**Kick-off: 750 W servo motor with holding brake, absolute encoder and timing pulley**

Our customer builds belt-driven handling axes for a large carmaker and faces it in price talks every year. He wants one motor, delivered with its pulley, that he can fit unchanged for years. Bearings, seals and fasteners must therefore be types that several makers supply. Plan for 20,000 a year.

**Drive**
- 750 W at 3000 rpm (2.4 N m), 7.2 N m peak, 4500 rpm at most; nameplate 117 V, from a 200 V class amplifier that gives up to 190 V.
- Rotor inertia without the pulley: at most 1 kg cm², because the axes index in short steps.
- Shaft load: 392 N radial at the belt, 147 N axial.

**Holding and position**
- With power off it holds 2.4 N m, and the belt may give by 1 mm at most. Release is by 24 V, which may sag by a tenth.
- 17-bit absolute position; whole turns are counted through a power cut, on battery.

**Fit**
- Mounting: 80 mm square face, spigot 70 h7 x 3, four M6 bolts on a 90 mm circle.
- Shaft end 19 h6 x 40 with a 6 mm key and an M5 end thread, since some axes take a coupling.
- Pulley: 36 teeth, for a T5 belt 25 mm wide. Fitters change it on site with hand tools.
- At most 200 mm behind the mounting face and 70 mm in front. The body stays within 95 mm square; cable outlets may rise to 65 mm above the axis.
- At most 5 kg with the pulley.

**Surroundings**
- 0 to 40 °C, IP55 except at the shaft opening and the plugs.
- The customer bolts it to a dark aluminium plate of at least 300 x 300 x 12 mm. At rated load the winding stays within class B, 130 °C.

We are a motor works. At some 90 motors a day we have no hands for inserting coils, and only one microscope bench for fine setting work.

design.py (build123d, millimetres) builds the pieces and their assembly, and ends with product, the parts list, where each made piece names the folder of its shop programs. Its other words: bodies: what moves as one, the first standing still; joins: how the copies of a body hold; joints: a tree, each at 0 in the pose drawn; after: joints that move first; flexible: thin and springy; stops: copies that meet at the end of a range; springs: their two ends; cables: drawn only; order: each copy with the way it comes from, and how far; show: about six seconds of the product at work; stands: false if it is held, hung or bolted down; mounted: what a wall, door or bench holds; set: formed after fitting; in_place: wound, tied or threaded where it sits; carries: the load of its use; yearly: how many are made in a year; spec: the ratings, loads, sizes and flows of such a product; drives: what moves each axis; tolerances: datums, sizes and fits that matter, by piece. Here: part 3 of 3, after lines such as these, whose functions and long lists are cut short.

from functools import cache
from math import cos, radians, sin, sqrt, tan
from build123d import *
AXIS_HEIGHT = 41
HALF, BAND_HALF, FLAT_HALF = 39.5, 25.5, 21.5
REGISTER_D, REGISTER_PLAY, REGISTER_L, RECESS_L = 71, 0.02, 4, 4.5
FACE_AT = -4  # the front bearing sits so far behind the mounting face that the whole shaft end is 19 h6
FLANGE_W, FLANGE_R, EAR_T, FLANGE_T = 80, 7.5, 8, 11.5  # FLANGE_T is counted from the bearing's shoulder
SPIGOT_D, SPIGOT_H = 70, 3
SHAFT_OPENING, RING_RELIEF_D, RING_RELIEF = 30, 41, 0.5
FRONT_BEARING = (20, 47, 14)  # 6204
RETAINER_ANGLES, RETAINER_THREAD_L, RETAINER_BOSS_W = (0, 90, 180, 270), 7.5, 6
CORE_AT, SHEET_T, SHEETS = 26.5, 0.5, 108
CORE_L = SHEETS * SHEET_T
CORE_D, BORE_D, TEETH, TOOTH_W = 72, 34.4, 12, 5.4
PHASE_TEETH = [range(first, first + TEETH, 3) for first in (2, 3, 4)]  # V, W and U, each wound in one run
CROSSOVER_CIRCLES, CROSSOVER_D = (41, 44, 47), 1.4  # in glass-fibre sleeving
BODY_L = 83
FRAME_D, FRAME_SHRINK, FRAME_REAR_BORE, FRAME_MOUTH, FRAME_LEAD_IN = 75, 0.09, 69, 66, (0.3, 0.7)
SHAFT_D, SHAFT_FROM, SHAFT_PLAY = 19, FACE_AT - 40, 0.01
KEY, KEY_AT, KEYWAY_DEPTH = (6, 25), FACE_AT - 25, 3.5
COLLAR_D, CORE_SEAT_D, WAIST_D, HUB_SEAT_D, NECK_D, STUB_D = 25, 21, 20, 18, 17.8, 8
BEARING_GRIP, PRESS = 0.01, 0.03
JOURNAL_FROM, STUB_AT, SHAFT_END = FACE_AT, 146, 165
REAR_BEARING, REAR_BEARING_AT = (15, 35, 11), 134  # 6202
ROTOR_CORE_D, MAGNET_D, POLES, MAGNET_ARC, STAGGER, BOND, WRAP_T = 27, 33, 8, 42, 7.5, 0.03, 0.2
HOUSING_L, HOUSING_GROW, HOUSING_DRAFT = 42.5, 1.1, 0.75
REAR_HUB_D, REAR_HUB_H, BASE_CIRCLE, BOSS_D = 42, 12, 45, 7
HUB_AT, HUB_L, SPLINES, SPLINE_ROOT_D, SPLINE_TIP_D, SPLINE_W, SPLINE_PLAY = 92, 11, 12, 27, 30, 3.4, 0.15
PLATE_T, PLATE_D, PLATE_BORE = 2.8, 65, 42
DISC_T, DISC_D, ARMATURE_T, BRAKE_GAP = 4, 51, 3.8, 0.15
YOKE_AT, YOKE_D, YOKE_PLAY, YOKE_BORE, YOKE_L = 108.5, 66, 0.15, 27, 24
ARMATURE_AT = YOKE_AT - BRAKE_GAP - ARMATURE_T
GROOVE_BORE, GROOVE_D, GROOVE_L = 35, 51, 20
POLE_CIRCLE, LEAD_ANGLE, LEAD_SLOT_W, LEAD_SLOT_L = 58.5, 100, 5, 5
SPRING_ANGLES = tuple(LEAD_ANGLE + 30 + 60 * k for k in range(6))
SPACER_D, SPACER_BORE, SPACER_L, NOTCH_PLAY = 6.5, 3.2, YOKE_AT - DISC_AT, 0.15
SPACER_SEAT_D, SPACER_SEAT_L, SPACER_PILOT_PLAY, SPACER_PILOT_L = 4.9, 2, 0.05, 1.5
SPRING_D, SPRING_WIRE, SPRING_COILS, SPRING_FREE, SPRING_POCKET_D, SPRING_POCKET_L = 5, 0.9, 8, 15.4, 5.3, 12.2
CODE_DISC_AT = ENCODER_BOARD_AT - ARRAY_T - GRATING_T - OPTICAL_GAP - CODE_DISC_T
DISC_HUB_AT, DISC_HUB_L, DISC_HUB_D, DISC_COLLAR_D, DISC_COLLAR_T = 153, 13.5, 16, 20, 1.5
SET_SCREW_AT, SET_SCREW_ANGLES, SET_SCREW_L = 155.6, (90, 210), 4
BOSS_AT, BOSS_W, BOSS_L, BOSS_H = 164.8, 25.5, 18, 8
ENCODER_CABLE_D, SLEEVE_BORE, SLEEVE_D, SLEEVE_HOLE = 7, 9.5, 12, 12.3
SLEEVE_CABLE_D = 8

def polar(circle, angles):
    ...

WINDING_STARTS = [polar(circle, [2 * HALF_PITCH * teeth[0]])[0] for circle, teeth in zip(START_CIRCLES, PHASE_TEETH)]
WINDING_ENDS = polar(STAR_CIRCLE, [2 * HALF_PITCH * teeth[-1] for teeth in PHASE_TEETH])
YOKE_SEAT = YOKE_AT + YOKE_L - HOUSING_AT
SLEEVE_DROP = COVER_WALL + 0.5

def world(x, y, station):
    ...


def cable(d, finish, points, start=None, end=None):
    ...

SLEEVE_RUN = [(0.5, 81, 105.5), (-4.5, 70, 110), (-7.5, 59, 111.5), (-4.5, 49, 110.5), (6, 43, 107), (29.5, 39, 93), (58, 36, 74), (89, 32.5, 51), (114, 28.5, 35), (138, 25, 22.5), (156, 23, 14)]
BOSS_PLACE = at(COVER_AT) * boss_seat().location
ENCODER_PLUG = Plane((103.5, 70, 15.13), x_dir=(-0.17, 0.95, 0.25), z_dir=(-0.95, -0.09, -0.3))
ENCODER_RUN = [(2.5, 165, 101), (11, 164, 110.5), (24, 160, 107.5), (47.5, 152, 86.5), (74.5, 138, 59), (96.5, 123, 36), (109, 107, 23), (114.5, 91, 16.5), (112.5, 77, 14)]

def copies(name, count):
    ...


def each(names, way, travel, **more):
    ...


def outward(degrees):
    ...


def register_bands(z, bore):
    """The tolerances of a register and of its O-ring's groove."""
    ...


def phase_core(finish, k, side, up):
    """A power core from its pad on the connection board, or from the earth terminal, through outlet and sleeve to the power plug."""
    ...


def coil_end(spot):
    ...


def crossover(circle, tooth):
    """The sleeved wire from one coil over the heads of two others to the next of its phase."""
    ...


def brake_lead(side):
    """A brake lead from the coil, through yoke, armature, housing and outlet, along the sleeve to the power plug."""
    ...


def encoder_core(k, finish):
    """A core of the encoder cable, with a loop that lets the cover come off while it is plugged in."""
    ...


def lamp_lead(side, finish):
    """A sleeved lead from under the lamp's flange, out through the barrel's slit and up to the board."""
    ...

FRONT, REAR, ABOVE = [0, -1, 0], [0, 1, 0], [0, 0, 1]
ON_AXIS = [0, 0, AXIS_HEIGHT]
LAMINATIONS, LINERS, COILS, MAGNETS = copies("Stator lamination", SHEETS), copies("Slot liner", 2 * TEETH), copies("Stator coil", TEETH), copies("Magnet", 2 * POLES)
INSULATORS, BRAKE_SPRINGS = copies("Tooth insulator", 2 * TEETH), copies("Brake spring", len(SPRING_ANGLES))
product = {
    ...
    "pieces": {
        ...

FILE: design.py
        "Encoder lamp": {"bought": "infrared LED 850 nm 50 mA with collimating lens, TO-46", "finish": "clear", "grams": 0.3},
        "Code disc": {"bought": "glass encoder code disc 42 x 12 x 1, 17-bit absolute, chrome tracks", "material": "glass", "finish": "clear", "grams": 3.2},
        "Fixed grating": {"bought": "glass encoder reticle 5 x 5 x 0.5", "material": "glass", "finish": "clear", "grams": 0.03},
        "Photodiode array": {"bought": "single-chip optical absolute encoder, 17 bit at 6000 rpm: photodiode array, sample-and-hold, interpolator and SPI, 5 V, QFN32 5 x 5", "finish": "black plastic", "grams": 0.07},
        # its field at the turn sensors outweighs what the released brake sends along the shaft
        "Turn magnet": {"bought": "sintered NdFeB ring magnet N35SH 15 x 10 x 3, magnetised across its diameter", "material": "NdFeB", "finish": "nickel", "grams": 2.2},
        "Board socket": {"bought": "JST GH socket SM06B-GHS-TB, 6 ways 1 A", "finish": "#efe9d6 plastic", "grams": 0.3},
        "Board plug": {"bought": "JST GH keyed latching plug GHR-06V-S, 6 ways 1 A", "finish": "white plastic", "grams": 0.2},
        "Cable ferrule": {"bought": "hexagon crimp ferrule for 7 mm cable, 8.4 x 5", "material": "copper", "finish": "tin", "grams": 0.7},
        "Lead bush": {"bought": "two-hole silicone rubber sealing grommet for a 5 mm hole and 1.6 mm leads", "material": "silicone", "finish": "black rubber", "grams": 0.4},
        "Encoder plug": {"bought": "keyed latching plug, 9 ways, Mini Universal MATE-N-LOK with cable clamp", "finish": "black plastic", "grams": 11},
        # 9 A is what the contacts carry without end; the peak of 18 A lasts only while the axis speeds up
        "Power plug": {"bought": "keyed latching plug, 6 ways 600 V 9 A, Mini-Fit Jr. with cable clamp", "finish": "black plastic", "grams": 7},
        "Cable tie": {"bought": "cable tie 2.5 x 100", "material": "PA6", "finish": "black plastic", "grams": 0.2},
    },
    "bodies": {
        "frame": ["Front flange-1"],
        # the friction disc also floats along its spline, by half the brake's gap
        "rotor": ["Shaft-1", "Rotor core-1", *MAGNETS, "Magnet wrap-1", "Front bearing inner ring-1", "Rear bearing inner ring-1", "Circlip-1", "Hub key-1", "Brake hub-1", "Friction disc-1",
                  "Disc hub-1", "Code disc-1", "Turn magnet-1", *copies("Disc hub screw", 2), "Shaft key-1", "Pulley-1", *copies("Guide flange", 2), "Taper bushing-1", *copies("Clamp screw", 3)],
        "armature": ["Brake armature-1"],
    },
    "joins": [
        *[[a, b, "weld"] for a, b in zip(LAMINATIONS, LAMINATIONS[1:])],  # laser seams along the groove behind each tooth, and along the joint that closes the ring
        *[[name, insulator, "linked"] for name, insulator in zip(2 * COILS, INSULATORS)],  # wound over the insulators' saddles
        *[["Stator frame-1", name, "press"] for name in LAMINATIONS],  # shrunk on at 200 C
        *[["Stator body-1", name, "overmould"] for name in ("Stator frame-1", *LAMINATIONS, *LINERS, *COILS, *INSULATORS, "Connection board-1")],
        *[[dowel, name, "press"] for dowel, name in zip(copies("Dowel", 3), ("Front flange-1", "Brake housing-1", "Brake yoke-1"))],
        ["Power outlet-1", "Stator body-1", "glue"],
        *[["Outlet potting-1", name, "glue"] for name in ("Power outlet-1", "Stator body-1")],
        ["Rotor core-1", "Shaft-1", "press"],
        *[[name, "Rotor core-1", "glue"] for name in MAGNETS],
        *[["Magnet wrap-1", name, "glue"] for name in MAGNETS],
        ["Front bearing inner ring-1", "Shaft-1", "press"],
        ["Rear bearing inner ring-1", "Shaft-1", "press"],
        ["Circlip-1", "Shaft-1", "snap"],
        ["Brake hub-1", "Shaft-1", "glue"],  # retaining compound takes up the play; the key carries the torque
        ["Brake coil-1", "Brake bobbin-1", "linked"],
        ["Brake bobbin-1", "Brake yoke-1", "glue"],  # the groove is filled with epoxy, which isn't drawn
        ["Lead bush-1", "Brake housing-1", "press"],
        ["Encoder lamp-1", "Encoder base-1", "glue"],
        ["Code disc-1", "Disc hub-1", "glue"],  # by its face only, with an elastic adhesive that cures under UV light
        ["Turn magnet-1", "Disc hub-1", "glue"],
        ["Photodiode array-1", "Encoder board-1", "solder"],
        ["Fixed grating-1", "Photodiode array-1", "glue"],
        ["Board socket-1", "Encoder board-1", "solder"],
        ["Board plug-1", "Board socket-1", "press"],  # held by its latch
        ["Encoder outlet-1", "Encoder cover-1", "glue"],
        *[["Encoder potting-1", name, "glue"] for name in ("Encoder outlet-1", "Cable ferrule-1")],
        *[["Pulley-1", name, "stake"] for name in copies("Guide flange", 2)],
        ["Taper bushing-1", "Shaft-1", "clamp"],  # the screws draw the slit cone into the pulley, which closes it on the shaft
    ],
    "joints": [
        {"name": "shaft", "type": "hinge", "on": "frame", "moves": "rotor", "at": ON_AXIS, "axis": REAR, "after": {"brake": BRAKE_GAP}},
        # the brake coil draws the armature to the yoke, and the springs press it back
        {"name": "brake", "type": "slide", "on": "frame", "moves": "armature", "at": [0, ARMATURE_AT, AXIS_HEIGHT], "axis": REAR, "range": [0, BRAKE_GAP]},
    ],
    "stops": [{"joint": "brake", "at": 0, "between": ["Brake armature-1", "Friction disc-1"]}, {"joint": "brake", "at": BRAKE_GAP, "between": ["Brake armature-1", "Brake yoke-1"]}],
    "springs": [{"copy": name, "from": ["armature", list(world(*spot, YOKE_AT - BRAKE_GAP))], "to": ["frame", list(world(*spot, YOKE_AT + SPRING_POCKET_L))]}
                for name, spot in zip(BRAKE_SPRINGS, polar(POLE_CIRCLE, SPRING_ANGLES))],
    # all twelve coils drive all sixteen magnets
    "drives": [{"joint": "shaft", "by": ["Stator coil-1", "Magnet-1"], "rated": 2.4, "peak": 7.2, "speed": 4500 * 6, "brake": True}],
    # Rails, all from the amplifier's cabinet, which fuses them, and whose emergency stop opens the first two:
    #   three-phase from a 200 V class amplifier, which gives up to 190 V: within 117 V and 5.2 A at the rated point, 150 V for the rated torque at 4500 rpm, 18 A up to 4300 rpm;
    #     power plug, cores V (white), W (black), U (red) of 0.75 mm2 in ETFE, connection board, coils in star; the amplifier's overload model guards the winding
    #   earth (green-yellow): power plug, ring terminal under its own screw on the stator frame, which is shrunk on the core and clamped between bare faces of flange and housing
    #   24 V, 0.42 A, by the amplifier's brake relay and surge absorber: power plug, two brake leads in ETFE, brake coil
    #   5 V, 0.1 A, and battery 3.6 V: encoder plug, encoder cable, board plug, encoder board; the RS-485 pair and the shield run beside them
    #   lamp 20 mA: from the encoder board by two leads
    "cables": [
        phase_core("white plastic", 0, -1.3, 1.3), phase_core("black plastic", 1, -1.3, -1.3), phase_core("#a01828 plastic", 2, 1.3, -1.3), phase_core("#8fbf3a plastic", 3, 1.3, 1.3),
        cable(SLEEVE_CABLE_D, "black rubber", SLEEVE_RUN),
        *[coil_end(spot) for spot in WINDING_STARTS + WINDING_ENDS],
        *[crossover(circle, tooth) for circle, teeth in zip(CROSSOVER_CIRCLES, PHASE_TEETH) for tooth in teeth[:-1]],
        brake_lead(-1), brake_lead(1),
        cable(ENCODER_CABLE_D, "#2e2e30 rubber", [(BOSS_PLACE * Pos(Z=-SLEEVE_DROP - 1)).position, (BOSS_PLACE * Pos(Z=BOSS_H)).position, *ENCODER_RUN, ENCODER_PLUG.from_local_coords((0, 0, 2))], end=ENCODER_PLUG.z_dir),
        *[encoder_core(k, f"{colour} plastic") for k, colour in enumerate(("red", "black", "blue", "white", "orange", "grey"))],
        lamp_lead(1, "red plastic"), lamp_lead(-1, "black plastic"),
    ],
    "order": [
        {"put": ["Front flange-1"]},
        *each(["Front O-ring-1", "Dowel-1"], REAR, 10),
        {"group": "rotor", "steps": [
            {"put": ["Shaft-1"]},
            *each(["Rotor core-1"], REAR, 140),
            *[{"put": [name], "from": outward((k % POLES) * 360 / POLES + k // POLES * STAGGER + MAGNET_ARC / 2), "travel": 20} for k, name in enumerate(MAGNETS)],  # a comb that is clocked by the keyway spaces them
            {"put": ["Magnet wrap-1"], "in_place": "wound"},
            {"put": ["Front bearing inner ring-1", "Front bearing outer ring-1"], "from": FRONT, "travel": 60},
            *each(["Circlip-1"], FRONT, 45),
            *each(["Hub key-1"], ABOVE, 15),
            *each(["Brake hub-1"], REAR, 70)]},  # the rotor is then magnetised, and balanced in two planes
        *each(["@rotor"], REAR, 60),
        *each(["Bearing retainer-1"], REAR, 150),
        {"put": copies("Retainer screw", len(RETAINER_ANGLES)), "from": REAR, "travel": 15},
        {"group": "stator", "steps": [
            {"put": LAMINATIONS[:1]},
            *each(LAMINATIONS[1:], REAR, 5),
            *each(LINERS, REAR, 65),
            *each(INSULATORS[:TEETH], FRONT, 15),
            *each(INSULATORS[TEETH:], REAR, 15),
            # the stack is opened at its hinges into a straight row, wound in layers by a flyer, rolled up on a mandrel and welded shut
            *[{"put": [name], "in_place": "wound"} for name in COILS],
            *each(["Connection board-1"], REAR, 15),
            *each(["Stator frame-1"], REAR, 90),  # the phase cores are then soldered on through its window
            *each(["Stator body-1"], REAR, 90),  # moulded in place round frame, winding and solder joints
            *each(["Earth washer-1", "Earth terminal-1", "Earth screw-1", "Power outlet-1"], ABOVE, 15),
            {"put": ["Outlet potting-1"], "in_place": "poured"},
            *each(["Rear O-ring-1"], REAR, 10)]},
        *each(["@stator"], REAR, 150),  # a jig keeps the rotor off the bore until the rear bearing is in

        {"group": "brake", "steps": [
            {"put": ["Brake yoke-1"]},
            *each(["Dowel-3"], REAR, 10),
            {"group": "brake winding", "steps": [{"put": ["Brake bobbin-1"]}, {"put": ["Brake coil-1"], "in_place": "wound"}]},
            *each(["@brake winding"], FRONT, 20),
            {"put": BRAKE_SPRINGS, "from": FRONT, "travel": 15},
            {"put": copies("Brake spacer", 3), "from": FRONT, "travel": 15},
            *each(["Brake armature-1", "Friction disc-1", "Brake plate-1"], FRONT, 15),  # a splined mandrel centres the disc; the screws bite before the springs are pressed
            {"put": copies("Brake screw", 3), "from": FRONT, "travel": 20},
            {"group": "housing", "steps": [{"put": ["Brake housing-1"]}, *each(["Dowel-2"], FRONT, 10)]},
            *each(["@housing"], REAR, 45),  # the leads are first passed out through their hole, from the open mouth
            {"put": copies("Yoke screw", 3), "from": REAR, "travel": 25},
            *each(["Lead bush-1", "Brake outlet-1"], ABOVE, 15),
            *each(["Outlet screw-1"], FRONT, 12)]},
        *each(["@brake"], REAR, 70),  # with 24 V on its coil, so that the disc finds the hub's spline
        {"put": copies("Tie bolt seal", 4), "from": REAR, "travel": 20},
        {"put": copies("Tie bolt", 4), "from": REAR, "travel": 140},
        {"put": ["Rear bearing inner ring-1", "Rear bearing outer ring-1"], "from": REAR, "travel": 30},
        *each(["Wave washer-1"], REAR, 20),
        {"group": "encoder base", "steps": [{"put": ["Encoder base-1"]}, *each(["Encoder lamp-1"], REAR, 15)]},
        *each(["@encoder base"], REAR, 20),
        {"put": copies("Base screw", 3), "from": REAR, "travel": 25},
        # on a spindle under a microscope, the disc is pushed until its tracks run true within 0.003, and is then cured
        {"group": "code disc", "steps": [{"put": ["Disc hub-1"]}, *each(["Code disc-1", "Turn magnet-1"], REAR, 12)]},
        *each(["@code disc"], REAR, 20),  # it is left a millimetre short of its place until the board is on
        {"group": "encoder board", "steps": [{"put": ["Encoder board-1"]}, *each(["Photodiode array-1", "Fixed grating-1"], FRONT, 10), *each(["Board socket-1"], REAR, 10)]},
        *each(["@encoder board"], REAR, 15),
        # the hub is slid up to a feeler on the grating, and clamped
        *[{"put": [name], "from": outward(angle), "travel": 10} for name, angle in zip(copies("Disc hub screw", 2), SET_SCREW_ANGLES)],
        # the board is shifted to the strongest signals and screwed down; with the rotor held by direct current in two phases, the encoder then stores its zero and the turn magnet's angle
        {"put": copies("Board screw", 3), "from": REAR, "travel": 12},
        *each(["Cover gasket-1"], REAR, 40),
        *each(["Board plug-1"], ABOVE, 8),
        {"group": "cover", "steps": [
            {"put": ["Encoder cover-1"]},
            *each(["Encoder outlet-1"], list(BOSS_PLACE.z_axis.direction), 12),
            *each(["Cable ferrule-1"], list(-BOSS_PLACE.z_axis.direction), 14),  # crimped on the cable's sheath
            {"put": ["Encoder potting-1"], "in_place": "poured"}]},
        *each(["@cover"], REAR, 45),
        {"put": copies("Cover screw", 4), "from": REAR, "travel": 50},
        *each(["Shaft key-1"], ABOVE, 15),
        {"group": "pulley", "steps": [{"put": ["Pulley-1"]}, *each(["Guide flange-1"], FRONT, 10), *each(["Guide flange-2"], REAR, 10)]},
        *each(["@pulley", "Taper bushing-1"], FRONT, 35),
        {"put": copies("Clamp screw", 3), "from": FRONT, "travel": 25},
        *each(["Encoder plug-1", "Power plug-1"], ABOVE, 30),  # their contacts are crimped on the cables' ends
        *[{"put": [name], "in_place": "tied"} for name in copies("Cable tie", 2)],
    ],
    "show": [{"move": {"brake": BRAKE_GAP}, "seconds": 0.4}, {"move": {"shaft": 720}, "seconds": 2.4}, {"move": {"shaft": 540}, "seconds": 0.7}, {"move": {"shaft": 360}, "seconds": 0.7},
             {"move": {"shaft": 0}, "seconds": 1.4}, {"move": {"brake": 0}, "seconds": 0.4}],
    "carries": [{"on": ["Pulley-1"], "newtons": 392}, {"on": ["Shaft-1"], "newtons": 147, "way": FRONT}],
    "tolerances": {
        # flange, frame, housing and shaft hold the rotor in the middle of its gap, and all that lies at the rear within 0.25 along the axis
        "Front flange": {"general": "ISO 2768-mK", "datums": [[0, FLANGE_W / 2 - 2, FACE_AT], [SPIGOT_D / 2, 0, FACE_AT - SPIGOT_H / 2]],
                         "features": [{"at": [SPIGOT_D / 2, 0, FACE_AT - SPIGOT_H / 2], "size": "h7"}, {"at": [FRONT_BEARING[1] / 2, 0, FRONT_BEARING[2] / 2], "size": "H7", "position": 0.04, "ra": 0.8},
                                      *register_bands(FLANGE_T, CORE_D), {"at": [0, FLANGE_W / 2 - 2, FLANGE_T], "place": 0.05}, {"at": [(RING_RELIEF_D + FRONT_BEARING[1]) / 4, 0, 0], "place": 0.03}]},
        "Stator frame": {"general": "ISO 2768-mK", "datums": [[FRAME_D / 2 - 0.5, 0, 0], [CORE_D / 2, 0, RECESS_L]],
                         "features": [{"at": [CORE_D / 2, 0, RECESS_L], "size": "H7"}, {"at": [(CORE_D - FRAME_SHRINK) / 2, 0, BODY_L / 2], "size": "JS7", "position": 0.02},
                                      *register_bands(BODY_L, REGISTER_D), {"at": [FRAME_D / 2 - 0.5, 0, BODY_L], "place": 0.05}]},
        "Brake housing": {"general": "ISO 2768-mK", "datums": [[0, -HALF + 1, 0], [REGISTER_D / 2, 0, RECESS_L / 2]],
                          "features": [{"at": [REGISTER_D / 2, 0, RECESS_L / 2], "size": "H7"}, {"at": [YOKE_D / 2, 0, YOKE_SEAT - 1], "size": "H9"},
                                       {"at": [REAR_BEARING[1] / 2, 0, HOUSING_L + 2], "size": "H7", "position": 0.04, "ra": 0.8},
                                       {"at": [POLE_CIRCLE / 2, 0, YOKE_SEAT], "place": 0.05}, {"at": [REAR_HUB_D / 2 - 1, 0, HOUSING_L + REAR_HUB_H], "place": 0.05}]},
        "Shaft": {"general": "ISO 2768-mK", "datums": [[COLLAR_D / 2 - 1, 0, FRONT_BEARING[2]], [(FRONT_BEARING[0] + BEARING_GRIP) / 2, 0, FRONT_BEARING[2] / 2]],
                  "features": [*[{"at": [d / 2, 0, z], "size": "js5", "ra": 0.4} for d, z in ((FRONT_BEARING[0] + BEARING_GRIP, FRONT_BEARING[2] / 2), (REAR_BEARING[0] + BEARING_GRIP, REAR_BEARING_AT + 5))],
                               *[{"at": [d / 2, 0, z], "size": "js5", "position": 0.02} for d, z in ((CORE_SEAT_D + PRESS, CORE_AT + CORE_L / 2), (STUB_D - SHAFT_PLAY, SHAFT_END - 3))],
                               {"at": [(SHAFT_D - SHAFT_PLAY) / 2, 0, KEY_AT], "size": [-0.003, SHAFT_PLAY], "position": 0.02},  # 19 h6
                               {"at": [(HUB_SEAT_D + WAIST_D) / 4, 0, HUB_AT], "place": 0.05}, {"at": [(REAR_BEARING[0] + NECK_D) / 4, 0, REAR_BEARING_AT], "place": 0.05}]},
        "Brake yoke": {"general": "ISO 2768-mK", "datums": [[GROOVE_BORE / 2 - 2, 0, YOKE_L]], "features": [{"at": [GROOVE_BORE / 2 - 2, 0, 0], "place": 0.05}]},
        "Disc hub": {"general": "ISO 2768-mK", "datums": [[DISC_COLLAR_D / 2 - 1, 0, CODE_DISC_AT - DISC_HUB_AT]], "features": [{"at": [STUB_D / 2, 0, DISC_HUB_L / 2], "size": "H7", "ra": 0.8}]},
        "Rotor core": {"general": "ISO 2768-mK", "datums": [[(CORE_SEAT_D + ROTOR_CORE_D) / 4, 0, 0]], "features": [{"at": [CORE_SEAT_D / 2, 0, CORE_L / 2], "size": "JS6", "ra": 0.8}]},
        # these three lengths make the brake's gap
        **{name: {"general": "ISO 2768-mK", "datums": [[x, 0, 0]], "features": [{"at": [x, 0, length], "place": band}]}
           for name, x, length, band in (("Brake spacer", (SPACER_SEAT_D + SPACER_D) / 4, SPACER_L, 0.02), ("Brake armature", PLATE_BORE / 2, ARMATURE_T, 0.01), ("Friction disc", (PLATE_BORE + DISC_D) / 4, DISC_T, 0.02))},
    },
    "stands": False,
    "mounted": ["Front flange-1"],
    # the model comes to 4.0 kg with pulley and bushing, and the 0.5 kg above that is a reserve; IP55 holds except at the shaft's opening and the plugs
    "spec": {"grams": 4500, "volts": 117, "watts": 750, "ip": 55, "rpm": 4500, "celsius": [0, 40], "mates": [["Front flange-1", "PCD 90"]],
             "loads": [{"joint": "shaft", "newton_metres": 7.2}]},
}
